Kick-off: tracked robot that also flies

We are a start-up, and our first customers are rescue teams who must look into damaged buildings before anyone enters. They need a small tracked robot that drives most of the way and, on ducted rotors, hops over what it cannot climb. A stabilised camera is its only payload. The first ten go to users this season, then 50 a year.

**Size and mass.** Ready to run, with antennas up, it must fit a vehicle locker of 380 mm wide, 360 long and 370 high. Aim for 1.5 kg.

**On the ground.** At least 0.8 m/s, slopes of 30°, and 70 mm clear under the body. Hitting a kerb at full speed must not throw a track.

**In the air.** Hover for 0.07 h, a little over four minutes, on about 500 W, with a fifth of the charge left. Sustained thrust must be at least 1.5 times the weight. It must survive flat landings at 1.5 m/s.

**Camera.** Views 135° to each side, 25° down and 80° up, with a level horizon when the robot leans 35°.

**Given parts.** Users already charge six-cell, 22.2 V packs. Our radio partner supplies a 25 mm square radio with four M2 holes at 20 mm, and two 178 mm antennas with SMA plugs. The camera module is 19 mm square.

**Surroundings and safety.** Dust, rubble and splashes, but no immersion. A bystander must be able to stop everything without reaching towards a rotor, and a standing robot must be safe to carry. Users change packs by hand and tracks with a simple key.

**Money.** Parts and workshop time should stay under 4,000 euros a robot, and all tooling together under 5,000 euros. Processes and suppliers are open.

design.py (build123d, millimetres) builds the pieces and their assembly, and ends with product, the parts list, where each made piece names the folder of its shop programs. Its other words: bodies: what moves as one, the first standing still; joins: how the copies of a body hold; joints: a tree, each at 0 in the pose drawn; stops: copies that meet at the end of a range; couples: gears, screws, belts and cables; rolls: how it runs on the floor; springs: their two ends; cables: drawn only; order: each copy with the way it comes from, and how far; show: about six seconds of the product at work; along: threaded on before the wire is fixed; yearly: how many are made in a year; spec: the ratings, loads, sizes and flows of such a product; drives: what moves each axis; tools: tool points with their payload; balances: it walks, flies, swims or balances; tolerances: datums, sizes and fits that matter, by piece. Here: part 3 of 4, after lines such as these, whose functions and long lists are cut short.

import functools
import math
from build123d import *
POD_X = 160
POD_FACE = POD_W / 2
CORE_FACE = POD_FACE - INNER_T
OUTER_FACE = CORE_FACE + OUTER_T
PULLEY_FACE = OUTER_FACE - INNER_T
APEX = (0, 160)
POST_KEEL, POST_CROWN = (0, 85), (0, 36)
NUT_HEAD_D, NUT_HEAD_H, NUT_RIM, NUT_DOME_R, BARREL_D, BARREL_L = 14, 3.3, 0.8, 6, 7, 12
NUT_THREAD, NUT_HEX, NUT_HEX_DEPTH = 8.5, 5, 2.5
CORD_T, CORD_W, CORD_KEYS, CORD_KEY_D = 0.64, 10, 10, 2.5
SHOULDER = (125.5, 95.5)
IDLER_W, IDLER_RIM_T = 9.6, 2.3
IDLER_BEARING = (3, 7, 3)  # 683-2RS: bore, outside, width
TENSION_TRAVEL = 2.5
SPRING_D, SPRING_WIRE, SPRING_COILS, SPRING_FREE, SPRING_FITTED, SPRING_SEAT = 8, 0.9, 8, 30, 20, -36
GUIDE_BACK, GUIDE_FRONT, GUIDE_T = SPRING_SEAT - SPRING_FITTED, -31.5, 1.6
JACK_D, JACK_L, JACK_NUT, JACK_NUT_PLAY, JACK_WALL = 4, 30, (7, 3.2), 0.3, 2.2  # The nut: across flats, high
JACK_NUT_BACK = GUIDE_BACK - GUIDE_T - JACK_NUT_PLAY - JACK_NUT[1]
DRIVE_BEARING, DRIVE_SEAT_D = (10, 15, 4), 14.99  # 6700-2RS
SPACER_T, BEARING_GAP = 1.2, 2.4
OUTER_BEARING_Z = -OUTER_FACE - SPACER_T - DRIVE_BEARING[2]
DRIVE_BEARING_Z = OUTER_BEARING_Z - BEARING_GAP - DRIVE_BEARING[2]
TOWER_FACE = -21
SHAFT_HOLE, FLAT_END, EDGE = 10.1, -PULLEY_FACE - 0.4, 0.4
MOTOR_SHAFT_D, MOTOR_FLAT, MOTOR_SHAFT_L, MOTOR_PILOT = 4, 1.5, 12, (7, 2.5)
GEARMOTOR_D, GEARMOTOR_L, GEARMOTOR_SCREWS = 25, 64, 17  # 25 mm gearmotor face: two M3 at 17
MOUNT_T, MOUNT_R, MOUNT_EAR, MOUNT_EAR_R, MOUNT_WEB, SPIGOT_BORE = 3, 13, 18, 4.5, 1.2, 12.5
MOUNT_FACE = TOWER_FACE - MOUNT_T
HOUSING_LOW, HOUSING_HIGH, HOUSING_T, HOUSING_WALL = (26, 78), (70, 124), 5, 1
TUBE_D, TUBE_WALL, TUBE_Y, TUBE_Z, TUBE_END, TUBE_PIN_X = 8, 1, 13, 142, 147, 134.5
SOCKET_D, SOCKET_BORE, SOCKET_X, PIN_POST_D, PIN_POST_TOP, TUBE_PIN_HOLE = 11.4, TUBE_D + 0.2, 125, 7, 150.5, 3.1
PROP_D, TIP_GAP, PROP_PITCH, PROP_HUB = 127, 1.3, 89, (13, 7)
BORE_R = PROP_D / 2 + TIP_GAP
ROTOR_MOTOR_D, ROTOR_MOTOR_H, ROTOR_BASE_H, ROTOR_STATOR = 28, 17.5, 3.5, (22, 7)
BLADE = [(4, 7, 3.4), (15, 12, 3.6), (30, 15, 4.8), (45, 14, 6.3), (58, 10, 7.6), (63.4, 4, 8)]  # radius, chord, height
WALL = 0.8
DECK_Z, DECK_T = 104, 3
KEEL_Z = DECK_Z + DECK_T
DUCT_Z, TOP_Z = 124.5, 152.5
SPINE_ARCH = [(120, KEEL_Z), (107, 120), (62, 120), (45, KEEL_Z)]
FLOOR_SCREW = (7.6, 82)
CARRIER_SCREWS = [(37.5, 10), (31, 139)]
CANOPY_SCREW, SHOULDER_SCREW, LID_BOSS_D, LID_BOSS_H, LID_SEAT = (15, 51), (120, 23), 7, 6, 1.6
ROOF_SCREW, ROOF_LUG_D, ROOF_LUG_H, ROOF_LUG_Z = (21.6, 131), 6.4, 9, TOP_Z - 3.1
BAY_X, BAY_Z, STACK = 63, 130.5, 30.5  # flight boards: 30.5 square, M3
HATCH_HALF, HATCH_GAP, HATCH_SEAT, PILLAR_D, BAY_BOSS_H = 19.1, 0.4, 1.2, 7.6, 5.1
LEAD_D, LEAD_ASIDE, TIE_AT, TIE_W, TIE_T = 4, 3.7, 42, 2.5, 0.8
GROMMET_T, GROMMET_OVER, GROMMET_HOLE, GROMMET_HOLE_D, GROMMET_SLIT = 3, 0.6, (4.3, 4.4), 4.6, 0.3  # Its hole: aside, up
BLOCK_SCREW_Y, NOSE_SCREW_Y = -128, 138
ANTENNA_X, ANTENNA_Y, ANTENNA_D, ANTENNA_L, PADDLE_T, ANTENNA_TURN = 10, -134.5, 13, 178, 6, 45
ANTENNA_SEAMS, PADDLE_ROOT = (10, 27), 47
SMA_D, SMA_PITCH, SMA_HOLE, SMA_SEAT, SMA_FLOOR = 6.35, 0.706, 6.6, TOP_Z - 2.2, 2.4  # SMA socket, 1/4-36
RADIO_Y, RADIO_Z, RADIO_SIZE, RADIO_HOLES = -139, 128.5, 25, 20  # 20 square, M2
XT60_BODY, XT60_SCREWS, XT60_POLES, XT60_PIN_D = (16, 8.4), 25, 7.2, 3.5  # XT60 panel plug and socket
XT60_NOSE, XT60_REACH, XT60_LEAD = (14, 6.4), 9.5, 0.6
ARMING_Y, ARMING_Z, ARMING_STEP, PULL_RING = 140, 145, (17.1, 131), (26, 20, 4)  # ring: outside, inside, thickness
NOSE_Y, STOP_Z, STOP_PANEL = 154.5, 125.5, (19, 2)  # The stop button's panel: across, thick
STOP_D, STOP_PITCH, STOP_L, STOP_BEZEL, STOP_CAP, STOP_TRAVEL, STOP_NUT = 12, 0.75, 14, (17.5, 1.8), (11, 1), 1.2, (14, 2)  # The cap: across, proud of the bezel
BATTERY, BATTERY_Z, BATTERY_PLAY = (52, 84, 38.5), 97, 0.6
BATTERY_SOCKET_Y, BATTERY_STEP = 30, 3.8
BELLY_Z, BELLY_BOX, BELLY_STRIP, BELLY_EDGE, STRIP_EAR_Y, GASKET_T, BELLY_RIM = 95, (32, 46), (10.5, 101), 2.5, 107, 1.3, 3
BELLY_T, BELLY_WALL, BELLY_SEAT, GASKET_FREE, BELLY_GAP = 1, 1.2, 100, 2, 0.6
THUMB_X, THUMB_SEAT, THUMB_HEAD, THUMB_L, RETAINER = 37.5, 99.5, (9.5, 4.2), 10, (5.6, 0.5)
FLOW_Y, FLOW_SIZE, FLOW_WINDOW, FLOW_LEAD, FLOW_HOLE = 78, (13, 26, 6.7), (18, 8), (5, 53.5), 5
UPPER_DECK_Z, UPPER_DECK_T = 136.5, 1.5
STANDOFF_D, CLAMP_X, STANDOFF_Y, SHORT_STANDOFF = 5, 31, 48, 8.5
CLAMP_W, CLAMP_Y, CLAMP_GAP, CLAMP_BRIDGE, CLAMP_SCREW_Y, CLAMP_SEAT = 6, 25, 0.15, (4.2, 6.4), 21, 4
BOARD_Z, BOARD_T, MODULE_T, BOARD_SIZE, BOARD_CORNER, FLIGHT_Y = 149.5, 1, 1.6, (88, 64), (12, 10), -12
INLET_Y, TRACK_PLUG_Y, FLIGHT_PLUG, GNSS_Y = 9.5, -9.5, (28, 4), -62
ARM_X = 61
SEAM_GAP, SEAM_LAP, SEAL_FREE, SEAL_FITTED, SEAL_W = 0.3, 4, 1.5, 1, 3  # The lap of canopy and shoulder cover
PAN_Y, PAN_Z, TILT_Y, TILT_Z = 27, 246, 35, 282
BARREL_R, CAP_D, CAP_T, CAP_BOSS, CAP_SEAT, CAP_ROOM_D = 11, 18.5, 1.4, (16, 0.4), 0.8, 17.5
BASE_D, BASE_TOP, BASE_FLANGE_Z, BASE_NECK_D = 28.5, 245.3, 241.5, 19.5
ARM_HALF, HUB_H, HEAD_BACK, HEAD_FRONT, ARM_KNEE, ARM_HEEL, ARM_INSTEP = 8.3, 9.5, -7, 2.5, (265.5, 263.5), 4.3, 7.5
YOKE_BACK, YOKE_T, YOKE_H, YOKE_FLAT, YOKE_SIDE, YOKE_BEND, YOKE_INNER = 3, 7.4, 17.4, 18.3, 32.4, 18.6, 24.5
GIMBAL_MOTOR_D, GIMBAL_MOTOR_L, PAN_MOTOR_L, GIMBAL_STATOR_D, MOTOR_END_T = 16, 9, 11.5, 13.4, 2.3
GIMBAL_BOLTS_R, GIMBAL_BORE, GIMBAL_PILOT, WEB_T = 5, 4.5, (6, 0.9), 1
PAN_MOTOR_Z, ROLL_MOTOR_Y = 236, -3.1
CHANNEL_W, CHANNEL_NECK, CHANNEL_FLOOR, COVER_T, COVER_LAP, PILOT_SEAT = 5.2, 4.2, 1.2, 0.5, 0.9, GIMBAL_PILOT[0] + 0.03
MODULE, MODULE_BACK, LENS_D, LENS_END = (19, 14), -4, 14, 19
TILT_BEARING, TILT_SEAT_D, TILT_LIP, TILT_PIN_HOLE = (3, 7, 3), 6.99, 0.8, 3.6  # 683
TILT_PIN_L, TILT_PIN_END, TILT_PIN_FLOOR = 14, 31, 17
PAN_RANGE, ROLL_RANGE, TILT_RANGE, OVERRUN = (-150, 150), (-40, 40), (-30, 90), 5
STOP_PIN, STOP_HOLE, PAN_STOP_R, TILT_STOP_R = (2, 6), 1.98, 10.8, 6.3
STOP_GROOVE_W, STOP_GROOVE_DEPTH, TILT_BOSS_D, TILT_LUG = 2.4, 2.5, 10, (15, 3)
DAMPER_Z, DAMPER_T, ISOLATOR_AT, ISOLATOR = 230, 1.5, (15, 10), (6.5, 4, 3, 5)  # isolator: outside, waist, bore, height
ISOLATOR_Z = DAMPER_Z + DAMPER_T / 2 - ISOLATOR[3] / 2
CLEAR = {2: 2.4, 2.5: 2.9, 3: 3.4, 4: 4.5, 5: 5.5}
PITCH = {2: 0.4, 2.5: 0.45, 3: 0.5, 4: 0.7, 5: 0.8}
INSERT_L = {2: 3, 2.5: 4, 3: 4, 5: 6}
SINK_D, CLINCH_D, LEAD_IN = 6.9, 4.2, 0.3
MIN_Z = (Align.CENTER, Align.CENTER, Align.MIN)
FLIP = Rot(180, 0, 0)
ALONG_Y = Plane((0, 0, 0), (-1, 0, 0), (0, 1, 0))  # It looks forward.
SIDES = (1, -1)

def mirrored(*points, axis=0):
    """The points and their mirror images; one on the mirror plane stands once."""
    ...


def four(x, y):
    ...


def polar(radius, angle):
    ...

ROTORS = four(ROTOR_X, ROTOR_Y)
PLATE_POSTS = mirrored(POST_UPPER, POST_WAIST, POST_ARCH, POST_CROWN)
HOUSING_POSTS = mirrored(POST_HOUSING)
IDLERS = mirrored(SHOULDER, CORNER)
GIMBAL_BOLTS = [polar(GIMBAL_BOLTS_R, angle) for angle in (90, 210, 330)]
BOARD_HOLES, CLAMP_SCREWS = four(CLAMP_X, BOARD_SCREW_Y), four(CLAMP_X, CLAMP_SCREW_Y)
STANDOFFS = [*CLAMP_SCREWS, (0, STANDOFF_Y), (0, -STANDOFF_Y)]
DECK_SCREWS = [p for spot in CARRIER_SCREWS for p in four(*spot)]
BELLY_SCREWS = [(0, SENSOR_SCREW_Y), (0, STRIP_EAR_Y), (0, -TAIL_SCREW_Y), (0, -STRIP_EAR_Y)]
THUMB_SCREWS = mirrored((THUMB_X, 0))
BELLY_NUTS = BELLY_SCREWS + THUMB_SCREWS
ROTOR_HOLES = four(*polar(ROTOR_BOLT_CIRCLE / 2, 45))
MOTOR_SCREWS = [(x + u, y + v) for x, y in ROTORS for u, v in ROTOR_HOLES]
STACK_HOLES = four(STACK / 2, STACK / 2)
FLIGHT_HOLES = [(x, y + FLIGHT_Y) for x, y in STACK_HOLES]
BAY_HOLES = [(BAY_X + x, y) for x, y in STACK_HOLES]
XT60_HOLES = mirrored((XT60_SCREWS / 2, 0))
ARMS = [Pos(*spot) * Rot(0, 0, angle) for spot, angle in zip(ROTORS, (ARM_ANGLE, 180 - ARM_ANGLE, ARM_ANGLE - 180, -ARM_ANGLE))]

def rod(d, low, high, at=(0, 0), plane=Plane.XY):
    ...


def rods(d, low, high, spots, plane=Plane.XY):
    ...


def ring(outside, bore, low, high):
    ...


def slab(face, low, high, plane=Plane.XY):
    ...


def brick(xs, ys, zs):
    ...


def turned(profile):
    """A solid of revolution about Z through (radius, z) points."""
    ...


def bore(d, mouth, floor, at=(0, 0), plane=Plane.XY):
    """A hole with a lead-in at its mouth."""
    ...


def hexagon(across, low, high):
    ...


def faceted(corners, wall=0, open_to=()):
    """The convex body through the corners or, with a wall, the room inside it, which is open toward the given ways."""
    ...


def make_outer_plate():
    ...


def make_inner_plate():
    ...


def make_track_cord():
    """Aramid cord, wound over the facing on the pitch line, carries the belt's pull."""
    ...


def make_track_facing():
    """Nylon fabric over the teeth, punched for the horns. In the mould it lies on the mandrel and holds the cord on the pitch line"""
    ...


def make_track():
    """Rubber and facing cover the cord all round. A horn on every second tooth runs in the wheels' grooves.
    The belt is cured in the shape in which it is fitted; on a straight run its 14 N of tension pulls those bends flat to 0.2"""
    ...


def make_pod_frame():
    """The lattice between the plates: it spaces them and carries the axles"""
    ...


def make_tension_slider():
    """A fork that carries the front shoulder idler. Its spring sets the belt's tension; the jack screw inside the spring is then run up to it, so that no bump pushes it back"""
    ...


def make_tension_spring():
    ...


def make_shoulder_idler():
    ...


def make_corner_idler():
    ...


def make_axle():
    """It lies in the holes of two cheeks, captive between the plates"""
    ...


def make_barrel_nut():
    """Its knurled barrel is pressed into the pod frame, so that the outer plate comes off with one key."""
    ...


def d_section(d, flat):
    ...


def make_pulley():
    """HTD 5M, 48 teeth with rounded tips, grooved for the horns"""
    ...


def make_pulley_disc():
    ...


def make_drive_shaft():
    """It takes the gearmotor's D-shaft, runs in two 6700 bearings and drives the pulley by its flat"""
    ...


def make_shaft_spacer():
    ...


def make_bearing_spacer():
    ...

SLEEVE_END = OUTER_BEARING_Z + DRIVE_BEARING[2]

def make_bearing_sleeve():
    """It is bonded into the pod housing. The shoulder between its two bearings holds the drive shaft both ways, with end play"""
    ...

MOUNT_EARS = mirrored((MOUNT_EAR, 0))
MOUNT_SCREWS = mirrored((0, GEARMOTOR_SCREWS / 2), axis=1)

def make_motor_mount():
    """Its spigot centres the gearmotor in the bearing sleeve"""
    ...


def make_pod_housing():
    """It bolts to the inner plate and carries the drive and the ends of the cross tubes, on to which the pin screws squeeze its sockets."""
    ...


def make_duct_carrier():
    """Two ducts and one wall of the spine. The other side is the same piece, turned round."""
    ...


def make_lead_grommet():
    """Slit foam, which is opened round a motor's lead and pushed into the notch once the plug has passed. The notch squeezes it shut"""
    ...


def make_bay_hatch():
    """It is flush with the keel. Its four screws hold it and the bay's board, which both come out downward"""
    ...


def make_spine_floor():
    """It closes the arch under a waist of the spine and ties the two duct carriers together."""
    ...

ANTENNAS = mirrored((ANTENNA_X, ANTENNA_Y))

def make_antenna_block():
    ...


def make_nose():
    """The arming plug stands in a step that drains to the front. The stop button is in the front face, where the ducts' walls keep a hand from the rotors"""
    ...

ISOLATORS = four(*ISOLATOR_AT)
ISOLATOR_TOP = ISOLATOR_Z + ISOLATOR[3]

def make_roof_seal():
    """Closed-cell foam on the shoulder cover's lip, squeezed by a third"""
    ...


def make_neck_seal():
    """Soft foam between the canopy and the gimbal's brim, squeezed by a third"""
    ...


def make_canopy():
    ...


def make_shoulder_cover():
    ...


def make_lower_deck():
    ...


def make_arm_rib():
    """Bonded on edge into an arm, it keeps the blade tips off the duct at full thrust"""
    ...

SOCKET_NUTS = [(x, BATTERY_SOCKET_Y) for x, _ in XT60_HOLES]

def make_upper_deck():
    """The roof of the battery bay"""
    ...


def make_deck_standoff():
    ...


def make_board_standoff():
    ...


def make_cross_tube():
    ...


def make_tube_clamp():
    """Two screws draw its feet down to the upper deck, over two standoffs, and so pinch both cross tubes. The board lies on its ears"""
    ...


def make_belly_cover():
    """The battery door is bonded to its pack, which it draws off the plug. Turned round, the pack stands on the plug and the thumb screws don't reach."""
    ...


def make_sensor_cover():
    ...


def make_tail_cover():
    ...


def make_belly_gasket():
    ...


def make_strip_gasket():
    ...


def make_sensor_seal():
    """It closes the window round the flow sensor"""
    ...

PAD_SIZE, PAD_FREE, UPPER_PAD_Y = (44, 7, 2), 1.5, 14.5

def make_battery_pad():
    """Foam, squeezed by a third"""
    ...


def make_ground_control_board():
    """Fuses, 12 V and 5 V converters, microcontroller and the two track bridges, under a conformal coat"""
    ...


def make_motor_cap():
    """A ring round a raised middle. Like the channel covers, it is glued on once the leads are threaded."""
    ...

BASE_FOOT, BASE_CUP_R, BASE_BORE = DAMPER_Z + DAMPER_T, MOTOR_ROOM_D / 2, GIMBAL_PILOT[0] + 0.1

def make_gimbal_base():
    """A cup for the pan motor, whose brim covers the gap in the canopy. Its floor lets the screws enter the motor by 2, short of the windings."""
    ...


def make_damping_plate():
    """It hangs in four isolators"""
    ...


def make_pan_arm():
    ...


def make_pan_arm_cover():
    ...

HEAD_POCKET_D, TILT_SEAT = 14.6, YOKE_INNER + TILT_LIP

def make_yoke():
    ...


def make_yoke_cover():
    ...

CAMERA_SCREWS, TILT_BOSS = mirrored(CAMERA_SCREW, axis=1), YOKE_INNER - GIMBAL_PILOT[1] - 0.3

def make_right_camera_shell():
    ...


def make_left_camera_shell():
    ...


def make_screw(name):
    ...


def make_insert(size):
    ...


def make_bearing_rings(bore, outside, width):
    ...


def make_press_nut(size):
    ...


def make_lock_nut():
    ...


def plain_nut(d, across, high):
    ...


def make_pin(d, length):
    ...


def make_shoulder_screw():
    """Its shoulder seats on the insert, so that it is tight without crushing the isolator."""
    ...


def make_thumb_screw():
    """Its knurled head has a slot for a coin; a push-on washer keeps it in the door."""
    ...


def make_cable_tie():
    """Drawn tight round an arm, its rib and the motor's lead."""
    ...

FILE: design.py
def make_gearmotor():
    """Gearbox, motor and encoder; the face lies at z = 0."""
    with BuildPart() as motor:
        add([rod(GEARMOTOR_D, -21, 0), rod(GEARMOTOR_D - 0.6, -52, -21), rod(GEARMOTOR_D - 1.2, -GEARMOTOR_L, -52), rod(MOTOR_PILOT[0], 0, MOTOR_PILOT[1])])
        add([rod(MOTOR_SHAFT_D + 0.06, -8, MOTOR_PILOT[1]), *rods(3, -5, 0, MOUNT_SCREWS)], mode=Mode.SUBTRACT)
    return motor.part


def make_gearmotor_shaft():
    with BuildPart() as shaft:
        add([rod(MOTOR_SHAFT_D, -7.9, MOTOR_PILOT[1] + 0.3), slab(d_section(MOTOR_SHAFT_D, MOTOR_FLAT), 0, MOTOR_SHAFT_L)])
    return shaft.part


STATOR_Z = ROTOR_BASE_H + 3.5


def make_rotor_stator():
    """2207 outrunner: base and wound stator."""
    d, high = ROTOR_STATOR
    with BuildPart() as stator:
        add([rod(ROTOR_MOTOR_D, 0, ROTOR_BASE_H), rod(10, 0, STATOR_Z), rod(d, STATOR_Z, STATOR_Z + high)])
        add([rod(3.06, 0, ROTOR_MOTOR_H), *rods(3, 0, ROTOR_BASE_H, ROTOR_HOLES)], mode=Mode.SUBTRACT)
    return stator.part


def make_rotor_bell():
    d, high = ROTOR_STATOR
    with BuildPart() as bell:
        add(rod(ROTOR_MOTOR_D, ROTOR_BASE_H + 0.5, ROTOR_MOTOR_H))
        chamfer(bell.edges().sort_by(Axis.Z)[-1], 1)
        add(rod(d + 0.5, 0, STATOR_Z + high + 1.5), mode=Mode.SUBTRACT)
        with PolarLocations(9, 6):
            Hole(2)
        add([rod(3, 0.3, ROTOR_MOTOR_H), rod(5, ROTOR_MOTOR_H, ROTOR_MOTOR_H + 14)])
    return bell.part


@functools.cache
def make_propeller(hand):
    """5 x 3.5 inch, three blades; hand 1 turns anticlockwise, seen from above."""
    sections = []
    for radius, chord, height in BLADE:
        angle = min(math.degrees(math.atan(PROP_PITCH / (2 * math.pi * radius))), 30)
        plane, thick = Plane((radius, 0, height), (0, *polar(1, hand * angle)), (1, 0, 0)), 1 - radius / 100
        nose, tail = (plane.from_local_coords((way * chord / 2, 0)) for way in SIDES)
        sections.append(Wire([Edge.make_three_point_arc(nose, plane.from_local_coords((0, 1.5 * thick)), tail), Edge.make_three_point_arc(tail, plane.from_local_coords((0, -0.5 * thick)), nose)]))
    with BuildPart() as propeller:
        Cylinder(PROP_HUB[0] / 2, PROP_HUB[1], align=MIN_Z)
        with PolarLocations(0, 3):
            add(Solid.make_loft(sections))
        Hole(2.52)
    return propeller.part


def pilot():
    d, high = GIMBAL_PILOT
    return turned([(GIMBAL_BORE / 2, 0), (d / 2, 0), (d / 2, high - LEAD_IN), (d / 2 - LEAD_IN, high), (GIMBAL_BORE / 2, high)])


def make_gimbal_stator(length):
    with BuildPart() as stator:
        add([rod(GIMBAL_MOTOR_D, 0, MOTOR_END_T), rod(GIMBAL_STATOR_D, MOTOR_END_T, length - MOTOR_END_T - 0.3), FLIP * pilot()])
        add([rod(GIMBAL_BORE + 1.06, 0, length), *rods(2, 0, MOTOR_END_T, GIMBAL_BOLTS)], mode=Mode.SUBTRACT)
    return stator.part


def make_gimbal_rotor(length):
    floor = length - MOTOR_END_T
    with BuildPart() as rotor:
        add([ring(GIMBAL_MOTOR_D, GIMBAL_STATOR_D + 0.4, MOTOR_END_T + 0.7, floor), rod(GIMBAL_MOTOR_D, floor, length), rod(GIMBAL_BORE + 1, 0.3, floor), Pos(0, 0, length) * pilot()])
        add([rod(GIMBAL_BORE, 0, length), *rods(2, floor, length, GIMBAL_BOLTS)], mode=Mode.SUBTRACT)
    return rotor.part


def make_camera_module():
    size, length = MODULE
    with BuildPart() as module:
        add([brick((-size / 2, size / 2), (MODULE_BACK, MODULE_BACK + length), (-size / 2, size / 2)), rod(LENS_D, 0, LENS_END, plane=ALONG_Y)])
        add(rod(LENS_D - 3, LENS_END - 1, LENS_END, plane=ALONG_Y), mode=Mode.SUBTRACT)
    return module.part


def make_isolator():
    outside, waist, bore, high = ISOLATOR
    low, top = (high - DAMPER_T) / 2, (high + DAMPER_T) / 2
    with BuildPart() as grommet:
        add(turned([(bore / 2, 0), (outside / 2 - 0.7, 0), (outside / 2, low), (waist / 2, low), (waist / 2, top), (outside / 2, top), (outside / 2 - 0.7, high), (bore / 2, high)]))
    return grommet.part

def make_antenna():
    """A paddle on a round base, with an SMA plug."""
    r = ANTENNA_D / 2
    with BuildPart() as antenna:
        Cylinder(r, ANTENNA_L, align=MIN_Z)
        add([ring(ANTENNA_D + 1, ANTENNA_D - 1.2, z - 0.4, z + 0.4) for z in ANTENNA_SEAMS], mode=Mode.SUBTRACT)
        with BuildSketch(Plane.YZ):
            with Locations(*mirrored((PADDLE_T / 2 + 10, PADDLE_ROOT - 2.5 + ANTENNA_L / 2))):
                RectangleRounded(20, ANTENNA_L, 9.9)
        extrude(amount=ANTENNA_D, both=True, mode=Mode.SUBTRACT)
        with BuildSketch(Plane.XZ):
            with Locations((0, ANTENNA_L)):
                Rectangle(2 * ANTENNA_D, 2 * r + 0.2)
            with Locations((0, ANTENNA_L - r - 0.2)):
                Circle(r + 0.1, mode=Mode.SUBTRACT)
        extrude(amount=ANTENNA_D, both=True, mode=Mode.SUBTRACT)
        add(rod(SMA_D, 0, 7), mode=Mode.SUBTRACT)
    return antenna.part


def make_sma_socket():
    with BuildPart() as socket:
        add([rod(SMA_D, 0, 9.5), hexagon(8, -2, 0), rod(3.5, -6, -2)])
    return socket.part


def module_board(size, holes, hole_d, parts, thickness=MODULE_T):
    """A bought circuit board with the blocks of its parts and plugs: (x, y, width, length, low, high)."""
    with BuildPart() as board:
        with BuildSketch():
            RectangleRounded(*size, 2.5)
            with Locations(*holes):
                Circle(hole_d / 2, mode=Mode.SUBTRACT)
        extrude(amount=thickness)
        add([brick((x - w / 2, x + w / 2), (y - l / 2, y + l / 2), (low, high)) for x, y, w, l, low, high in parts])
    return board.part


def make_speed_controller():
    """Its MR30 sockets face inboard: two on edge between the cross tubes, and two below. The bulk capacitor lies behind the upper ones."""
    sockets = [(x, way * y, *rest) for x, y, *rest in ((10, 3.2, 10, 5.4, 0, 12.6), (4, 5.8, 10, 10.8, -5.4, 0)) for way in SIDES]
    with BuildPart() as controller:
        add(module_board((36, 36), STACK_HOLES, 3.2, [*sockets, (0, 0, 22, 32, 0, 3), (0, 0, 22, 22, -1.5, 0), (-15, 0, 5, 12, 0, 5)]))
        add(rod(10, -11, 4.5, (0, 7.9), Plane.YZ))
    return controller.part


def make_gimbal_controller():
    return module_board((36, 36), STACK_HOLES, 3.2, [(0, 0, 10, 14, 0, 3.2), (0, 12, 20, 6, 0, 2.8), (-15, 0, 5, 16, 0, 4), (15, 0, 5, 12, 0, 5), (0, -15, 12, 5, 0, 5)])


def make_flight_controller():
    return module_board((38, 38), STACK_HOLES, ISOLATOR[1], [(0, 0, 10, 10, 0, 3.2), (0, -15, 20, 5, 0, 4.6), (-15, 0, 5, 12, 0, 4.6), (15, 0, 5, 12, 0, 4.6), (0, 15, 9, 6, 0, 4.6)], DAMPER_T)


def make_radio():
    """Its heat sink and fan lie behind it, between the posts."""
    return module_board((RADIO_SIZE, RADIO_SIZE), four(RADIO_HOLES / 2, RADIO_HOLES / 2), 2.2, [(0, 0, 15, 20, 0, 3), (0, 0, 24, 14, 0, 3), (0, -4, 12, 4, 0, 5), (0, 0, 14, 14, -5, 0)])


def make_gnss_receiver():
    with BuildPart() as receiver:
        Box(18, 18, 3, align=MIN_Z)
        Box(15, 15, 7, align=MIN_Z)
    return receiver.part


def make_flow_sensor():
    with BuildPart() as sensor:
        Box(*FLOW_SIZE, align=MIN_Z)
        add(rods(6, -0.8, 0, mirrored((0, 5), axis=1)))
    return sensor.part


XT60_PINS = mirrored((XT60_POLES / 2, 0))


def block_of(size, low, high, more=0):
    return brick((-size[0] / 2 - more, size[0] / 2 + more), (-size[1] / 2 - more, size[1] / 2 + more), (low, high))


def make_battery():
    """A hard-case pack. The nose of its female XT60I stands in a step of the top, beside the balance socket."""
    top, floor = BATTERY[2], BATTERY[2] - 2 * BATTERY_STEP
    with BuildPart() as nose:
        add(block_of(XT60_NOSE, floor, top))
        chamfer(nose.faces().sort_by(Axis.Z)[-1].edges(), XT60_LEAD)
        add([bore(XT60_PIN_D, top, floor, spot) for spot in XT60_PINS], mode=Mode.SUBTRACT)
    with BuildPart() as battery:
        with BuildSketch():
            RectangleRounded(*BATTERY[:2], 3)
        extrude(amount=top)
        with Locations((0, BATTERY_SOCKET_Y)):
            step = block_of((BATTERY[0], BATTERY[1] - 2 * BATTERY_SOCKET_Y), top - BATTERY_STEP, top)
            add([step, block_of(XT60_BODY, floor, top, 1), Pos(20, 0) * block_of((4, 16), floor, top)], mode=Mode.SUBTRACT)
            add(nose.part)
    return battery.part


def xt60_panel():
    """The flange stands on z = 0 and the body reaches below it."""
    with BuildPart() as panel:
        with BuildSketch():
            SlotCenterToCenter(XT60_SCREWS, 8)
            Rectangle(XT60_BODY[0] + 3, XT60_BODY[1] + 3)
            with Locations(*XT60_HOLES):
                Circle(CLEAR[2.5] / 2, mode=Mode.SUBTRACT)
        extrude(amount=2)
        add(block_of(XT60_BODY, -XT60_REACH, 0))
    return panel.part


def make_xt60_socket():
    """Female: its contacts open in the flange, and its leads leave the body's end."""
    with BuildPart() as socket:
        add(xt60_panel())
        add(rods(XT60_PIN_D, -6, 2, XT60_PINS), mode=Mode.SUBTRACT)
    return socket.part


def make_xt60_plug():
    """Male: its pins point down inside the shroud, and its solder cups stand on the flange."""
    roof, (half_x, half_y) = -2, (size / 2 + 0.1 for size in XT60_NOSE)
    mouth = faceted([(x, y, z - XT60_REACH) for more, z in ((XT60_LEAD, 0), (0, XT60_LEAD)) for x, y in four(half_x + more, half_y + more)])
    with BuildPart() as plug:
        add(xt60_panel())
        add([mouth, block_of(XT60_NOSE, -XT60_REACH, roof, 0.1)], mode=Mode.SUBTRACT)
        add(rods(XT60_PIN_D, 0.8 - XT60_REACH, roof, XT60_PINS) + rods(4.5, 2, 6, XT60_PINS))
    return plug.part


def make_arming_plug():
    outside, inside, thick = PULL_RING
    with BuildPart() as plug:
        Box(*XT60_BODY, 12, align=MIN_Z)
        chamfer(plug.faces().sort_by(Axis.Z)[-1].edges(), 1.5)
        add(rods(XT60_PIN_D, -7, 0, XT60_PINS))
        add(Pos(0, 0, 12 + inside / 2 + 0.5) * Plane.XZ.location * ring(outside, inside, -thick / 2, thick / 2))
    return plug.part


def make_stop_button():
    """Its bezel bears on the panel at z = 0."""
    with BuildPart() as button:
        Cylinder(STOP_BEZEL[0] / 2, STOP_BEZEL[1], align=MIN_Z)
        chamfer(button.edges().sort_by(Axis.Z)[-1], EDGE)
        add([rod(STOP_D, 4 - STOP_L, 0), block_of((7, 4), -STOP_L, 0)])
        add(rod(STOP_CAP[0] + 0.1, 0, STOP_BEZEL[1]), mode=Mode.SUBTRACT)
    return button.part


def make_stop_button_cap():
    with BuildPart() as cap:
        add(rod(STOP_CAP[0], STOP_TRAVEL, STOP_BEZEL[1] + STOP_CAP[1]))
        fillet(cap.edges().sort_by(Axis.Z)[-1], 0.8)
    return cap.part


# ---------------------------------------------------------------- Assembly

SCREWS = {
    "Pod screw": "ISO7380 M5x10", "Housing screw": "ISO7380 M5x16", "Keel screw": "ISO7380 M5x22", "Board screw": "ISO7380 M3x5", "Motor screw": "ISO4762 M3x6",
    "Belly screw": "ISO4762 M3x10", "Clamp screw": "ISO7380 M3x16", "Deck screw": "ISO10642 M3x8", "Tube pin screw": "ISO7380 M3x25", "Block screw": "ISO4762 M5x8",
    "Cover screw": "ISO7380 M2.5x5", "Socket screw": "ISO7380 M2.5x6", "Gimbal screw": "ISO7045 M2x3", "Base screw": "ISO7045 M2x8",
    "Camera screw": "ISO7045 M2x6", "Radio screw": "ISO7045 M2x4", "Standoff screw": "ISO7045 M2x6", "Jack screw": f"ISO4762 M{JACK_D}x{JACK_L}",
}
HALVES = [Rot(0, 0, 0), Rot(0, 0, 180)]
PODS = [Pos(way * POD_X, 0, 0) * Plane.YZ.location for way in SIDES]
OUTWARD = [half * PODS[0] for half in HALVES]
DRIVES = [pod * Pos(*APEX) for pod in OUTWARD]
PAN = Pos(0, PAN_Y, PAN_Z)
HEAD = Pos(0, TILT_Y, TILT_Z)
PAN_MOTOR = Pos(0, PAN_Y, PAN_MOTOR_Z)
ROLL_MOTOR = Pos(0, ROLL_MOTOR_Y, TILT_Z) * ALONG_Y.location
TILT_MOTOR = HEAD * Pos(YOKE_INNER, 0, 0) * Plane((0, 0, 0), (0, -1, 0), (-1, 0, 0)).location
GIMBAL_MOTORS = [ROLL_MOTOR, TILT_MOTOR]
ACROSS_HEAD = HEAD * Plane.YZ.location
RADIO = Pos(0, RADIO_Y, RADIO_Z) * ALONG_Y.location
STOP_BUTTON = Pos(0, NOSE_Y, STOP_Z) * ALONG_Y.location
UPPER_TOP, BOARD_TOP = UPPER_DECK_Z + UPPER_DECK_T, BOARD_Z + BOARD_T
STANDOFF_TOP = BOARD_TOP + SHORT_STANDOFF
FLIGHT_Z = STANDOFF_TOP + (ISOLATOR[3] - DAMPER_T) / 2
PROP_Z = KEEL_Z + ROTOR_MOTOR_H


def at(frames, spots, z, turn=Pos()):
    """The places of a pattern at height z, in each of the frames."""
    return [frame * Pos(x, y, z) * turn for frame in frames for x, y in spots]


WORLD, CENTRE = [Pos()], [(0, 0)]
FEET, FLOOR_BOSSES = mirrored(*CARRIER_SCREWS, axis=1), mirrored(FLOOR_SCREW, axis=1)
LID_BOSSES, ROOF_LUGS = mirrored(CANOPY_SCREW, SHOULDER_SCREW, axis=1), mirrored(ROOF_SCREW, axis=1)
TUBE_PINS, ARMING_SCREWS = mirrored((TUBE_PIN_X, TUBE_Y), axis=1), [(x, ARMING_Y) for x, _ in XT60_HOLES]
RADIO_PATTERN, BLOCK_SCREWS = four(RADIO_HOLES / 2, RADIO_HOLES / 2), [(0, BLOCK_SCREW_Y), (0, NOSE_SCREW_Y)]
IDLER_SEATS = [place * Pos(0, 0, z) for place in at(PODS, IDLERS, 0) for z in (IDLER_W / 2 - IDLER_BEARING[2], -IDLER_W / 2)]
DRIVE_SEATS = [drive * Pos(0, 0, z) for drive in DRIVES for z in (OUTER_BEARING_Z, DRIVE_BEARING_Z)]
STOP_PIN_X = STOP_PIN[1] / 2 + YOKE_INNER
GROMMETS = [arm * Pos(BORE_R + GROMMET_T / 2, 0, KEEL_Z) * Rot(0, 0, 90 + 90 * way) * Plane.YZ.offset(-GROMMET_T / 2).location for arm, way in zip(ARMS, SIDES * 2)]

if __name__ == "__main__":
    screw = {name: make_screw(size) for name, size in SCREWS.items()}
    insert = {size: make_insert(size) for size in INSERT_L}
    idler_inner, idler_outer = make_bearing_rings(*IDLER_BEARING)
    drive_inner, drive_outer = make_bearing_rings(*DRIVE_BEARING)
    tilt_inner, tilt_outer = make_bearing_rings(*TILT_BEARING)

    def put(piece, places):
        return [place * piece for place in places]

    assembly = Compound(children=[
        Pos(0, 0, DECK_Z) * make_lower_deck(),  # Lower deck-1
        *put(make_arm_rib(), at(ARMS, [(0, DECK_T / 2)], KEEL_Z, Plane.XZ.location)),  # Arm rib
        *put(make_cable_tie(), at(ARMS, [(TIE_AT, 0)], KEEL_Z)),  # Cable tie
        *put(make_duct_carrier(), HALVES),  # Duct carrier
        *put(make_lead_grommet(), GROMMETS),  # Lead grommet
        *put(make_bay_hatch(), HALVES),  # Bay hatch
        *put(make_spine_floor(), HALVES),  # Spine floor
        Pos() * make_antenna_block(),  # Antenna block-1
        Pos() * make_nose(),  # Nose-1
        Pos() * make_canopy(),  # Canopy-1
        *put(make_shoulder_cover(), HALVES),  # Shoulder cover
        *put(make_roof_seal(), at(HALVES, [(ARM_X - SEAL_W - SEAM_GAP, 0)], 0, Plane.YZ.location)),  # Roof seal
        Pos(0, PAN_Y, BASE_FLANGE_Z - SEAL_FITTED) * make_neck_seal(),  # Neck seal-1
        Pos() * make_belly_cover(),  # Belly cover-1
        Pos(0, 0, DECK_Z - GASKET_FREE) * make_belly_gasket(),  # Belly gasket-1
        Pos() * make_sensor_cover(),  # Sensor cover-1
        HALVES[1] * make_tail_cover(),  # Tail cover-1
        *put(make_strip_gasket(), at(HALVES, CENTRE, DECK_Z - GASKET_FREE)),  # Strip gasket
        Pos(0, FLOW_Y, BELLY_Z + BELLY_T) * make_sensor_seal(),  # Sensor seal-1
        Pos(0, 0, UPPER_DECK_Z) * make_upper_deck(),  # Upper deck-1
        *put(make_deck_standoff(), at(WORLD, STANDOFFS, KEEL_Z)),  # Deck standoff
        *put(make_cross_tube(), at(WORLD, mirrored((0, TUBE_Y), axis=1), TUBE_Z)),  # Cross tube
        *put(make_tube_clamp(), at(WORLD, mirrored((CLAMP_X, 0)), TUBE_Z, Plane.YZ.location)),  # Tube clamp
        *put(make_press_nut(3), at(WORLD, BELLY_NUTS, KEEL_Z)),  # Press nut
        *put(make_press_nut(2.5), at(WORLD, SOCKET_NUTS, UPPER_DECK_Z, FLIP)),  # Small press nut

        *put(make_outer_plate(), at(OUTWARD, CENTRE, CORE_FACE)),  # Outer plate
        *put(make_inner_plate(), at(OUTWARD, CENTRE, -POD_FACE)),  # Inner plate
        *put(make_pod_frame(), PODS),  # Pod frame
        *put(make_track(), PODS),  # Track
        *put(make_track_cord(), PODS),  # Track cord
        *put(make_track_facing(), PODS),  # Track facing
        *put(make_pod_housing(), OUTWARD),  # Pod housing
        *put(make_tension_slider(), at(PODS, [SHOULDER], 0)),  # Tension slider
        *put(make_tension_spring(), at(PODS, [(SHOULDER[0] + GUIDE_BACK, SHOULDER[1])], 0, Rot(0, 90, 0))),  # Tension spring
        *put(screw["Jack screw"], at(PODS, [(SHOULDER[0] + SPRING_SEAT - JACK_L, SHOULDER[1])], 0, Rot(0, -90, 0))),  # Jack screw
        *put(plain_nut(JACK_D, *JACK_NUT), at(PODS, [(SHOULDER[0] + JACK_NUT_BACK, SHOULDER[1])], 0, Rot(0, 90, 0))),  # Jack nut
        *put(make_shoulder_idler(), at(PODS, IDLERS[:2], 0)),  # Shoulder idler
        *put(make_corner_idler(), at(PODS, IDLERS[2:], 0)),  # Corner idler
        *put(make_axle(), at(PODS, IDLERS, 0)),  # Axle
        *put(idler_inner, IDLER_SEATS),  # Idler bearing inner ring
        *put(idler_outer, IDLER_SEATS),  # Idler bearing outer ring
        *put(make_barrel_nut(), at(OUTWARD, PLATE_POSTS, -POD_FACE, FLIP) + at(OUTWARD, HOUSING_POSTS, -POD_FACE - HOUSING_T, FLIP)),  # Barrel nut
        *put(make_pulley(), DRIVES),  # Pulley
        *put(make_pulley_disc(), at(DRIVES, CENTRE, -OUTER_FACE) + at(DRIVES, CENTRE, PULLEY_FACE)),  # Pulley disc
        *put(make_drive_shaft(), DRIVES),  # Drive shaft
        *put(make_shaft_spacer(), at(DRIVES, CENTRE, SLEEVE_END)),  # Shaft spacer
        *put(make_bearing_spacer(), at(DRIVES, CENTRE, OUTER_BEARING_Z - BEARING_GAP)),  # Bearing spacer
        *put(make_bearing_sleeve(), DRIVES),  # Bearing sleeve
        *put(drive_inner, DRIVE_SEATS),  # Drive bearing inner ring
        *put(drive_outer, DRIVE_SEATS),  # Drive bearing outer ring
        *put(make_motor_mount(), at(DRIVES, CENTRE, MOUNT_FACE)),  # Motor mount
        *put(make_gearmotor(), at(DRIVES, CENTRE, MOUNT_FACE)),  # Track gearmotor
        *put(make_gearmotor_shaft(), at(DRIVES, CENTRE, MOUNT_FACE)),  # Track gearmotor shaft
        *put(ring(15, 5.3, 0, 1.2), at(DRIVES, CENTRE, OUTER_FACE)),  # Apex washer

        *put(make_rotor_stator(), at(WORLD, ROTORS, KEEL_Z)),  # Rotor motor stator
        *put(make_rotor_bell(), at(WORLD, ROTORS, KEEL_Z)),  # Rotor motor bell
        *put(make_propeller(1), at(WORLD, ROTORS[::2], PROP_Z)),  # Propeller CCW
        *put(make_propeller(-1), at(WORLD, ROTORS[1::2], PROP_Z)),  # Propeller CW
        *put(make_lock_nut(), at(WORLD, ROTORS, PROP_Z + PROP_HUB[1])),  # Propeller nut

        Pos(0, PAN_Y, DAMPER_Z) * make_damping_plate(),  # Damping plate-1
        *put(make_isolator(), at([Pos(0, PAN_Y)], ISOLATORS, ISOLATOR_Z) + at(WORLD, FLIGHT_HOLES, STANDOFF_TOP)),  # Isolator
        Pos(0, PAN_Y, BASE_FOOT) * make_gimbal_base(),  # Gimbal base-1
        PAN * make_pan_arm(),  # Pan arm-1
        PAN * Pos(-ARM_HALF - COVER_T, 0, 0) * Plane.YZ.location * make_pan_arm_cover(),  # Pan arm cover-1
        HEAD * make_yoke(),  # Yoke-1
        *put(make_yoke_cover(), [HEAD * Pos(0, 0, YOKE_H / 2), HEAD * Pos(0, 0, YOKE_H / 2 + COVER_T) * Rot(0, 180, 0)]),  # Yoke cover
        *put(make_motor_cap(), [PAN * Pos(0, 0, HUB_H - CAP_SEAT), ROLL_MOTOR * Pos(0, 0, HEAD_BACK - ROLL_MOTOR_Y + CAP_SEAT) * FLIP, *[HEAD * half * Plane.YZ.offset(YOKE_SIDE - CAP_SEAT).location for half in HALVES]]),  # Motor cap
        PAN_MOTOR * make_gimbal_stator(PAN_MOTOR_L),  # Pan motor stator-1
        PAN_MOTOR * make_gimbal_rotor(PAN_MOTOR_L),  # Pan motor rotor-1
        *put(make_gimbal_stator(GIMBAL_MOTOR_L), GIMBAL_MOTORS),  # Gimbal motor stator
        *put(make_gimbal_rotor(GIMBAL_MOTOR_L), GIMBAL_MOTORS),  # Gimbal motor rotor
        HEAD * make_right_camera_shell(),  # Right camera shell-1
        HEAD * make_left_camera_shell(),  # Left camera shell-1
        HEAD * make_camera_module(),  # Camera module-1
        ACROSS_HEAD * Pos(0, 0, -TILT_SEAT - TILT_BEARING[2]) * tilt_inner,  # Tilt bearing inner ring-1
        ACROSS_HEAD * Pos(0, 0, -TILT_SEAT - TILT_BEARING[2]) * tilt_outer,  # Tilt bearing outer ring-1
        ACROSS_HEAD * Pos(0, 0, -TILT_PIN_END) * make_pin(TILT_BEARING[0], TILT_PIN_L),  # Tilt pin-1
        *put(make_pin(*STOP_PIN), [Pos(0, PAN_Y - PAN_STOP_R, BASE_TOP - STOP_GROOVE_DEPTH + 0.5), ACROSS_HEAD * Pos(0, -TILT_STOP_R, -STOP_PIN_X)]),  # Stop pin

        Pos(0, 0, BATTERY_Z) * make_battery(),  # Battery-1
        *put(make_battery_pad(), at(HALVES, [(0, UPPER_PAD_Y)], UPPER_DECK_Z - PAD_FREE)),  # Battery pad
        Pos(0, BATTERY_SOCKET_Y, UPPER_TOP) * make_xt60_plug(),  # XT60 plug-1
        Pos(0, ARMING_Y, ARMING_Z) * make_xt60_socket(),  # XT60 socket-1
        Pos(0, ARMING_Y, ARMING_Z + 2) * make_arming_plug(),  # Arming plug-1
        STOP_BUTTON * make_stop_button(),  # Stop button-1
        STOP_BUTTON * make_stop_button_cap(),  # Stop button cap-1
        STOP_BUTTON * Pos(0, 0, -STOP_PANEL[1] - STOP_NUT[1]) * plain_nut(STOP_D, *STOP_NUT),  # Stop button nut-1
        Pos(0, 0, BOARD_Z) * make_ground_control_board(),  # Ground control board-1
        *put(make_board_standoff(), at(WORLD, FLIGHT_HOLES, BOARD_TOP)),  # Board standoff
        Pos(0, FLIGHT_Y, FLIGHT_Z) * make_flight_controller(),  # Flight controller-1
        Pos(BAY_X, 0, BAY_Z) * make_gimbal_controller(),  # Gimbal controller-1
        Pos(-BAY_X, 0, BAY_Z) * make_speed_controller(),  # Speed controller-1
        RADIO * make_radio(),  # Radio-1
        Pos(0, GNSS_Y, UPPER_TOP) * make_gnss_receiver(),  # Satellite receiver-1
        Pos(0, FLOW_Y, DECK_Z - FLOW_SIZE[2]) * make_flow_sensor(),  # Flow sensor-1
        *put(make_sma_socket(), at(WORLD, ANTENNAS, SMA_SEAT - SMA_FLOOR)),  # Antenna socket
        *put(plain_nut(SMA_D, 8, 1.8), at(WORLD, ANTENNAS, SMA_SEAT)),  # Antenna socket nut
        *put(make_antenna(), [Pos(x, y, TOP_Z) * Rot(0, 0, math.copysign(ANTENNA_TURN, x)) for x, y in ANTENNAS]),  # Antenna

        *put(screw["Pod screw"], at(OUTWARD, PLATE_POSTS, OUTER_FACE) + at(DRIVES, CENTRE, OUTER_FACE + 1.2)),  # Pod screw
        *put(screw["Housing screw"], at(OUTWARD, HOUSING_POSTS, OUTER_FACE)),  # Housing screw
        *put(screw["Keel screw"], at(OUTWARD, [POST_KEEL], OUTER_FACE)),  # Keel screw
        *put(screw["Board screw"], at(DRIVES, MOUNT_SCREWS, MOUNT_FACE + MOUNT_WEB) + at(WORLD, BOARD_HOLES, BOARD_TOP)),  # Board screw
        *put(screw["Standoff screw"], at(WORLD, FLIGHT_HOLES, BOARD_Z, FLIP)),  # Standoff screw
        *put(screw["Motor screw"], at(WORLD, MOTOR_SCREWS, DECK_Z, FLIP) + at(DRIVES, MOUNT_EARS, MOUNT_FACE, FLIP) + at(WORLD, STANDOFFS[4:], UPPER_TOP) + at(HALVES, BAY_HOLES, BAY_Z - HATCH_SEAT, FLIP)),  # Motor screw
        *put(screw["Belly screw"], at(WORLD, BELLY_SCREWS, BELLY_SEAT, FLIP)),  # Belly screw
        *put(make_thumb_screw(), at(WORLD, THUMB_SCREWS, THUMB_SEAT, FLIP)),  # Thumb screw
        *put(ring(RETAINER[0], 3, -RETAINER[1], 0), at(WORLD, THUMB_SCREWS, DECK_Z)),  # Retaining washer
        *put(screw["Clamp screw"], at(WORLD, CLAMP_SCREWS, TUBE_Z + CLAMP_SEAT)),  # Clamp screw
        *put(screw["Deck screw"], at(WORLD, DECK_SCREWS + STANDOFFS, DECK_Z + 0.1, FLIP)),  # Deck screw
        *put(screw["Tube pin screw"], at(HALVES, TUBE_PINS, DUCT_Z, FLIP)),  # Tube pin screw
        *put(screw["Block screw"], at(WORLD, BLOCK_SCREWS, DECK_Z, FLIP)),  # Block screw
        *put(screw["Cover screw"], at(HALVES, LID_BOSSES, TOP_Z + LID_SEAT) + at(HALVES, FLOOR_BOSSES, SPINE_ARCH[1][1], FLIP) + at(WORLD, ARMING_SCREWS, ARMING_Z + 2) + at(HALVES, ROOF_LUGS, ROOF_LUG_Z + LID_SEAT)),  # Cover screw
        *put(screw["Socket screw"], at(WORLD, SOCKET_NUTS, UPPER_TOP + 2)),  # Socket screw
        *put(screw["Gimbal screw"], at([PAN_MOTOR], GIMBAL_BOLTS, PAN_MOTOR_L + WEB_T) + at(GIMBAL_MOTORS, GIMBAL_BOLTS, GIMBAL_MOTOR_L + WEB_T) + at(GIMBAL_MOTORS, GIMBAL_BOLTS, -WEB_T, FLIP)),  # Gimbal screw
        *put(screw["Base screw"], at([Pos(0, PAN_Y)], GIMBAL_BOLTS, DAMPER_Z, FLIP)),  # Base screw
        *put(make_shoulder_screw(), at([Pos(0, PAN_Y)], ISOLATORS, ISOLATOR_Z, FLIP) + at(WORLD, FLIGHT_HOLES, STANDOFF_TOP + ISOLATOR[3])),  # Isolator screw
        *put(screw["Camera screw"], at([ACROSS_HEAD], CAMERA_SCREWS, -3, FLIP)),  # Camera screw
        *put(screw["Radio screw"], at([RADIO], RADIO_PATTERN, MODULE_T)),  # Radio screw
        *put(insert[2], at([Pos(0, PAN_Y)], ISOLATORS, ISOLATOR_TOP, FLIP) + at([ACROSS_HEAD], CAMERA_SCREWS, 0, FLIP) + at([RADIO], RADIO_PATTERN, 0)),  # Small insert
        *put(insert[2.5], at(HALVES, LID_BOSSES, TOP_Z) + at(HALVES, FLOOR_BOSSES, SPINE_ARCH[1][1] + WALL, FLIP) + at(WORLD, ARMING_SCREWS, ARMING_Z) + at(HALVES, ROOF_LUGS, ROOF_LUG_Z)),  # Cover insert

        *put(insert[3], at(HALVES, FEET, KEEL_Z, FLIP) + at(HALVES, BAY_HOLES, BAY_Z + MODULE_T, FLIP) + at(DRIVES, MOUNT_EARS, TOWER_FACE, FLIP) + at(HALVES, TUBE_PINS, PIN_POST_TOP)),  # Frame insert
        *put(insert[5], at(WORLD, BLOCK_SCREWS, KEEL_Z, FLIP)),  # Block insert
        *put(insert[5], at(OUTWARD, [POST_KEEL], -POD_FACE)),  # Keel insert
    ])


# ---------------------------------------------------------------- Product

LAMINATE, NYLON, ACETAL, ALLOY, HARD_ALLOY = "phenolic laminate", "PA12", "acetal (POM)", "aluminium 6061-T6", "aluminium 7075-T6"
SHELL, PLATE, ANODISED, CLEAR_ANODISED = "#2b2927 plastic", "#3a3a3a plastic", "#3b3936 anodised", "#c8c8c4 anodised"
UP, DOWN, FORE, AFT, RIGHT, LEFT = [0, 0, 1], [0, 0, -1], [0, 1, 0], [0, -1, 0], [1, 0, 0], [-1, 0, 0]
SIDE_NAMES, IDLER_NAMES = ("right", "left"), ("front shoulder", "rear shoulder", "front corner", "rear corner")
ROTOR_NAMES = ("front right rotor", "front left rotor", "rear left rotor", "rear right rotor")
PROPELLERS = ("Propeller CCW-1", "Propeller CW-1", "Propeller CCW-2", "Propeller CW-2")


def some(name, first, count=1):
    return [f"{name}-{k}" for k in range(first, first + count)]


def made(material, finish, *names):
    return {name: {"folder": name.lower().replace(" ", "_"), "material": material, "finish": finish} for name in names}


def thread(d, pitch, low, high, spots=CENTRE, male=False):
    return [{"male": male, "d": d, "pitch": pitch, "from": [x, y, low], "to": [x, y, high]} for x, y in spots]


def bought(what, grams, finish="black plastic", **more):
    return {"bought": what, "grams": grams, "finish": finish, **more}


def idler_of(side, k):
    return f"Shoulder idler-{2 * side + k + 1}" if k < 2 else f"Corner idler-{2 * side + k - 1}"


def nuts_of(side):
    return some("Barrel nut", 7 * side + 1, 7) + some("Barrel nut", 2 * side + 15, 2)


def rings_of(side, k, which):
    return some(f"Idler bearing {which} ring", 8 * side + 2 * k + 1, 2)


GEARMOTOR = "25 mm geared DC motor 12 V 10 W 34:1 with encoder and suppression capacitors"
ROTOR_MOTOR = "brushless outrunner motor 2207 1900 kV 22.2 V 750 W"
GIMBAL_MOTOR = "brushless gimbal motor 1304 12 V with hollow shaft and magnetic encoder"
PAN_DRIVE = "brushless gimbal motor 1307 12 V with hollow shaft and magnetic encoder"
STOP_SWITCH = "sealed 12 mm push button, red, normally closed, 24 V 2 A"
SCREW_METALS = {"M2": "stainless steel 304", "M3": "titanium grade 2", "M4": HARD_ALLOY, "M5": HARD_ALLOY}
DRIVE_BEARINGS = "ball bearing 6700-2RS 10 x 15 x 4"
PIECES = {
    **made(LAMINATE, PLATE, "Outer plate", "Inner plate", "Pulley disc"),
    **made(LAMINATE, "black plastic", "Lower deck", "Arm rib", "Upper deck", "Damping plate"),
    **made(NYLON, SHELL, "Duct carrier", "Bay hatch", "Spine floor", "Antenna block", "Nose", "Canopy", "Shoulder cover", "Belly cover", "Sensor cover", "Tail cover", "Pod housing", "Pod frame", "Tension slider", "Right camera shell", "Left camera shell"),
    **made(ACETAL, "black plastic", "Pulley", "Shoulder idler", "Corner idler", "Gimbal base"),
    **made(ALLOY, ANODISED, "Motor cap", "Pan arm", "Yoke", "Tube clamp", "Motor mount", "Bearing sleeve", "Deck standoff", "Board standoff"),
    **made(HARD_ALLOY, ANODISED, "Cross tube"),
    **made("aluminium 5052-H32", ANODISED, "Pan arm cover", "Yoke cover"),
    **made(ALLOY, CLEAR_ANODISED, "Barrel nut", "Shaft spacer", "Bearing spacer"),
    **made(HARD_ALLOY, CLEAR_ANODISED, "Axle", "Drive shaft"),
    **made("rubber EPDM", "black rubber", "Track"),
    **made("foam", "black rubber", "Belly gasket", "Strip gasket", "Sensor seal", "Roof seal", "Neck seal", "Battery pad", "Lead grommet"),
    **made("stainless steel 304", "stainless steel", "Tension spring"),
    **made("FR4", "green", "Ground control board"),
    # Every screw but the thumb screws has a locking patch. Those that clamp nylon or acetal are set to 0.6 N m (M5), 0.2 (M3) or 0.08 (smaller).
    **{name: {"bought": f"{size} thread lock", "material": SCREW_METALS[size.split()[1][:2]], "finish": "stainless steel"} for name, size in SCREWS.items()},
    **{name: {"bought": f"INSERT M{size}x{INSERT_L[size]}"} for name, size in zip(("Small insert", "Cover insert", "Frame insert", "Block insert", "Keel insert"), (2, 2.5, 3, 5, 5))},
    **{f"{name} bearing {which} ring": {"bought": f"BEARING {number}"} for name, number in (("Idler", 683), ("Tilt", 683)) for which in ("inner", "outer")},
    "Drive bearing inner ring": bought(DRIVE_BEARINGS, 0.7, "steel", material="bearing steel 100Cr6"),
    "Drive bearing outer ring": bought(DRIVE_BEARINGS, 1.2, "steel", material="bearing steel 100Cr6"),
    "Press nut": {"bought": "CLINCH M3"},
    "Small press nut": {"bought": "CLINCH M2.5"},
    "Propeller nut": {"bought": "ISO7040 M5", "material": HARD_ALLOY},
    "Jack nut": {"bought": f"ISO4032 M{JACK_D}", "material": "stainless steel 304"},
    "Tilt pin": {"bought": f"ISO2338 {TILT_BEARING[0]}x{TILT_PIN_L}"},
    "Stop pin": {"bought": "ISO2338 {}x{}".format(*STOP_PIN)},
    "Isolator screw": bought("shoulder screw 3 x 5, M2 x 3, thread lock", 0.6, "stainless steel", material="stainless steel 304", threads=thread(2, PITCH[2], -ISOLATOR[3] - INSERT_L[2], -ISOLATOR[3], male=True)),
    "Thumb screw": bought("knurled thumb screw M3 x 10, anodised aluminium", 0.9, ANODISED, material=HARD_ALLOY, threads=thread(3, PITCH[3], 0, -THUMB_L, male=True)),
    "Retaining washer": bought("push-on retaining washer M3, nylon", 0.01, material="PA6"),
    "Cable tie": bought("cable tie 2.5 x 100, UV-stable", 0.2, material="PA6"),
    "Track cord": bought(f"aramid belt cord {CORD_T}, wound {CORD_W} wide and 800 round", 5.5, flexible=True),
    "Track facing": bought("nylon stretch fabric for belt teeth, rubberised", 3.4, material="fabric", flexible=True),
    "Apex washer": bought("DIN 9021 large washer M5, aluminium", 0.5, "stainless steel", material=HARD_ALLOY),
    "Track gearmotor": bought(GEARMOTOR, 84, "zinc steel", threads=thread(3, PITCH[3], 0, -5, MOUNT_SCREWS)),
    "Track gearmotor shaft": bought(GEARMOTOR, 2, "steel"),
    "Rotor motor stator": bought(ROTOR_MOTOR, 17, "black paint", threads=thread(3, PITCH[3], 0, ROTOR_BASE_H, ROTOR_HOLES)),
    "Rotor motor bell": bought(ROTOR_MOTOR, 12, "black paint", threads=thread(5, PITCH[5], ROTOR_MOTOR_H + 14, ROTOR_MOTOR_H + 4, male=True)),
    "Propeller CCW": bought("propeller 5 x 3.5 inch, three blades, CCW", 3.8, material="PC"),
    "Propeller CW": bought("propeller 5 x 3.5 inch, three blades, CW", 3.8, material="PC"),
    **{f"{name} stator": bought(what, grams, "black paint", threads=thread(2, PITCH[2], 0, MOTOR_END_T, GIMBAL_BOLTS)) for name, what, grams in (("Pan motor", PAN_DRIVE, 6.5), ("Gimbal motor", GIMBAL_MOTOR, 5))},
    "Pan motor rotor": bought(PAN_DRIVE, 4, "black paint", threads=thread(2, PITCH[2], PAN_MOTOR_L, PAN_MOTOR_L - MOTOR_END_T, GIMBAL_BOLTS)),
    "Gimbal motor rotor": bought(GIMBAL_MOTOR, 3, "black paint", threads=thread(2, PITCH[2], GIMBAL_MOTOR_L, GIMBAL_MOTOR_L - MOTOR_END_T, GIMBAL_BOLTS)),
    "Isolator": bought("silicone isolator grommet 6.5 x 5", 0.1, "black rubber", material="silicone"),
    "Camera module": bought("19 mm HD camera module with inertial sensor, 5 V 1 W", 8),
    "Battery": bought("hard-case LiPo battery 6S 22.2 V 2 Ah 44 Wh with thermistor, balance socket and a protection board with stop input", 320, "dark grey plastic"),
    "XT60 plug": bought("XT60I male panel plug 60 A with signal pin", 4.5),
    "XT60 socket": bought("XT60 panel socket 60 A", 4.5),
    "Arming plug": bought("XT60 anti-spark loop plug 60 A with pull ring", 5.5),
    "Stop button": bought(STOP_SWITCH, 2.5, threads=thread(STOP_D, STOP_PITCH, 4 - STOP_L, 0, male=True)),
    "Stop button cap": bought(STOP_SWITCH, 0.5, "#c0281e plastic"),
    "Stop button nut": bought("panel nut M12 x 0.75, nickel-plated brass", 0.9, "stainless steel", threads=thread(STOP_D, STOP_PITCH, 0, STOP_NUT[1])),
    "Flight controller": bought("flight controller 30.5 mm 6S 1 W with inertial unit, barometer and its own 5 V and 9 V regulators, coated", 9, "blue plastic"),
    "Speed controller": bought("4-in-1 brushless speed controller 6S 35 A with 470 uF 35 V capacitor and MR30 sockets, coated", 19, "blue plastic"),
    "Gimbal controller": bought("three-axis gimbal controller 12 V 1.5 A, coated", 8, "blue plastic"),
    "Radio": bought("video and control radio 9 V 4 W with its own heat sink and fan", 11, "blue plastic"),
    "Satellite receiver": bought("GNSS receiver with compass 5 V", 7, "beige plastic"),
    "Flow sensor": bought("optical flow and range sensor 5 V", 2),
    "Antenna socket": bought("SMA bulkhead socket 50 ohm", 2, "gold", threads=thread(SMA_D, SMA_PITCH, 9.5, 0, male=True)),
    "Antenna socket nut": bought("SMA nut 1/4-36", 0.3, "gold", threads=thread(SMA_D, SMA_PITCH, 0, 1.8)),
    "Antenna": bought("SMA paddle antenna 178 mm", 14, "#3b3936 plastic", threads=thread(SMA_D, SMA_PITCH, 0, 7)),
}
PIECES["Barrel nut"]["threads"] = thread(5, PITCH[5], -BARREL_L, NUT_THREAD - BARREL_L)

BODIES = {"hull": ["Lower deck-1"]}
JOINTS, COUPLES, DRIVEN, JOINS, SPRINGS, STOPS = [], [], [], [], [], []
JACK_SLACK = -360 * math.ceil(TENSION_TRAVEL / PITCH[JACK_D])
for side, hand in enumerate(SIDE_NAMES):
    n, x, track, jack = side + 1, SIDES[side] * POD_X, f"{hand} track", f"{hand} jack screw"
    BODIES[f"{hand} pulley"] = [f"{name}-{n}" for name in ("Pulley", "Pulley disc", "Drive shaft", "Shaft spacer", "Bearing spacer", "Track gearmotor shaft", "Apex washer")]
    BODIES[f"{hand} pulley"] += [f"Pulley disc-{n + 2}", f"Pod screw-{n + 14}", *some("Drive bearing inner ring", 2 * side + 1, 2)]
    BODIES[f"{hand} slider"] = [f"Tension slider-{n}", f"Axle-{4 * side + 1}", *rings_of(side, 0, "inner")]
    JOINTS.append({"name": track, "type": "hinge", "on": "hull", "moves": f"{hand} pulley", "at": [x, *APEX], "axis": LEFT})
    BODIES[jack] = [f"Jack screw-{n}"]
    JOINTS.append({"name": jack, "type": "screw", "on": "hull", "moves": jack, "at": [x, SHOULDER[0] + JACK_NUT_BACK, SHOULDER[1]], "axis": FORE, "pitch": PITCH[JACK_D], "range": [JACK_SLACK, 0]})
    JOINTS.append({
        "name": f"{hand} tensioner", "type": "slide", "on": "hull", "moves": f"{hand} slider", "at": [x, *SHOULDER], "axis": FORE, "range": [-TENSION_TRAVEL, TENSION_TRAVEL],
        "after": {jack: JACK_SLACK}, "holds_by": [f"Jack screw-{n}", f"Tension slider-{n}"],
    })
    STOPS += [{"joint": f"{hand} tensioner", "at": way * TENSION_TRAVEL, "between": [f"Tension slider-{n}", f"Pod frame-{n}"]} for way in SIDES]
    SPRINGS.append({"copy": f"Tension spring-{n}", "from": ["hull", [x, SHOULDER[0] + GUIDE_BACK, SHOULDER[1]]], "to": [f"{hand} slider", [x, SHOULDER[0] + SPRING_SEAT, SHOULDER[1]]]})
    DRIVEN.append({"joint": track, "by": [f"Track gearmotor-{n}", f"Track gearmotor shaft-{n}"], "rated": 0.35, "peak": 0.4, "speed": 1500})
    JOINS += [[f"Bearing sleeve-{n}", f"Pod housing-{n}", "glue"], [f"Roof seal-{n}", f"Shoulder cover-{n}", "glue"]]
    JOINS += [[f"Track-{n}", copy, "overmould"] for copy in (f"Track cord-{n}", f"Track facing-{n}")]
    JOINS += [[copy, f"Bearing sleeve-{n}", "press"] for copy in some("Drive bearing outer ring", 2 * side + 1, 2)] + [[copy, f"Pod frame-{n}", "press"] for copy in nuts_of(side)]
    for k, place in enumerate(IDLER_NAMES):
        name = f"{hand} {place} idler"
        BODIES[name] = [idler_of(side, k), *rings_of(side, k, "outer")]
        JOINTS.append({"name": name, "type": "hinge", "on": "hull" if k else f"{hand} slider", "moves": name, "at": [x, *IDLERS[k]], "axis": LEFT})
        COUPLES.append({"follows": name, "drive": track, "between": [idler_of(side, k), f"Pulley-{n}"], "belt": f"Track-{n}"})
        JOINS += [[copy, idler_of(side, k), "press"] for copy in rings_of(side, k, "outer")]
for k, name in enumerate(ROTOR_NAMES):
    BODIES[name] = [f"Rotor motor bell-{k + 1}", PROPELLERS[k], f"Propeller nut-{k + 1}"]
    JOINTS.append({"name": name, "type": "hinge", "on": "hull", "moves": name, "at": [*ROTORS[k], PROP_Z], "axis": DOWN if k % 2 else UP})
    DRIVEN.append({"joint": name, "by": [f"Rotor motor stator-{k + 1}", f"Rotor motor bell-{k + 1}"], "rated": 0.1, "peak": 0.17, "speed": 168000})
    JOINS += [[f"Arm rib-{k + 1}", "Lower deck-1", "glue"], [f"Cable tie-{k + 1}", "Lower deck-1", "tie"], [f"Lead grommet-{k + 1}", f"Duct carrier-{1 if ROTORS[k][0] > 0 else 2}", "glue"]]
BODIES["stop button"] = ["Stop button cap-1"]
JOINTS.append({"name": "stop", "type": "slide", "on": "hull", "moves": "stop button", "at": [0, NOSE_Y, STOP_Z], "axis": AFT, "range": [0, STOP_TRAVEL], "holds_by": "hand"})
BODIES["pan link"] = ["Pan arm-1", "Pan arm cover-1", "Stop pin-1", "Pan motor rotor-1", "Gimbal motor stator-1", *some("Motor cap", 1, 2), *some("Gimbal screw", 1, 3), *some("Gimbal screw", 10, 3)]
BODIES["yoke"] = ["Yoke-1", *some("Yoke cover", 1, 2), "Stop pin-2", "Gimbal motor rotor-1", "Gimbal motor stator-2", "Tilt bearing outer ring-1", *some("Motor cap", 3, 2), *some("Gimbal screw", 4, 3), *some("Gimbal screw", 13, 3)]
BODIES["camera"] = ["Right camera shell-1", "Left camera shell-1", "Camera module-1", "Gimbal motor rotor-2", "Tilt bearing inner ring-1", "Tilt pin-1", *some("Gimbal screw", 7, 3), *some("Camera screw", 1, 2), *some("Small insert", 5, 2)]
# The ranges are the controller's. Pan and tilt meet their stop pins 5 degrees further on, and the yoke meets the pan arm.
JOINTS += [
    {"name": "pan", "type": "hinge", "on": "hull", "moves": "pan link", "at": [0, PAN_Y, PAN_Z], "axis": UP, "range": list(PAN_RANGE)},
    {"name": "camera roll", "type": "hinge", "on": "pan link", "moves": "yoke", "at": [0, YOKE_BACK, TILT_Z], "axis": FORE, "range": list(ROLL_RANGE)},
    {"name": "tilt", "type": "hinge", "on": "yoke", "moves": "camera", "at": [0, TILT_Y, TILT_Z], "axis": RIGHT, "range": list(TILT_RANGE)},
]
GIMBAL_DRIVES = {"pan": ["Pan motor stator-1", "Pan motor rotor-1"], **{name: [f"Gimbal motor stator-{k}", f"Gimbal motor rotor-{k}"] for k, name in enumerate(("camera roll", "tilt"), 1)}}
DRIVEN.append({"joint": "pan", "by": GIMBAL_DRIVES["pan"], "rated": 0.009, "peak": 0.02, "speed": 120})
DRIVEN += [{"joint": name, "by": GIMBAL_DRIVES[name], "rated": 0.0055, "peak": 0.012, "speed": 120} for name in ("camera roll", "tilt")]
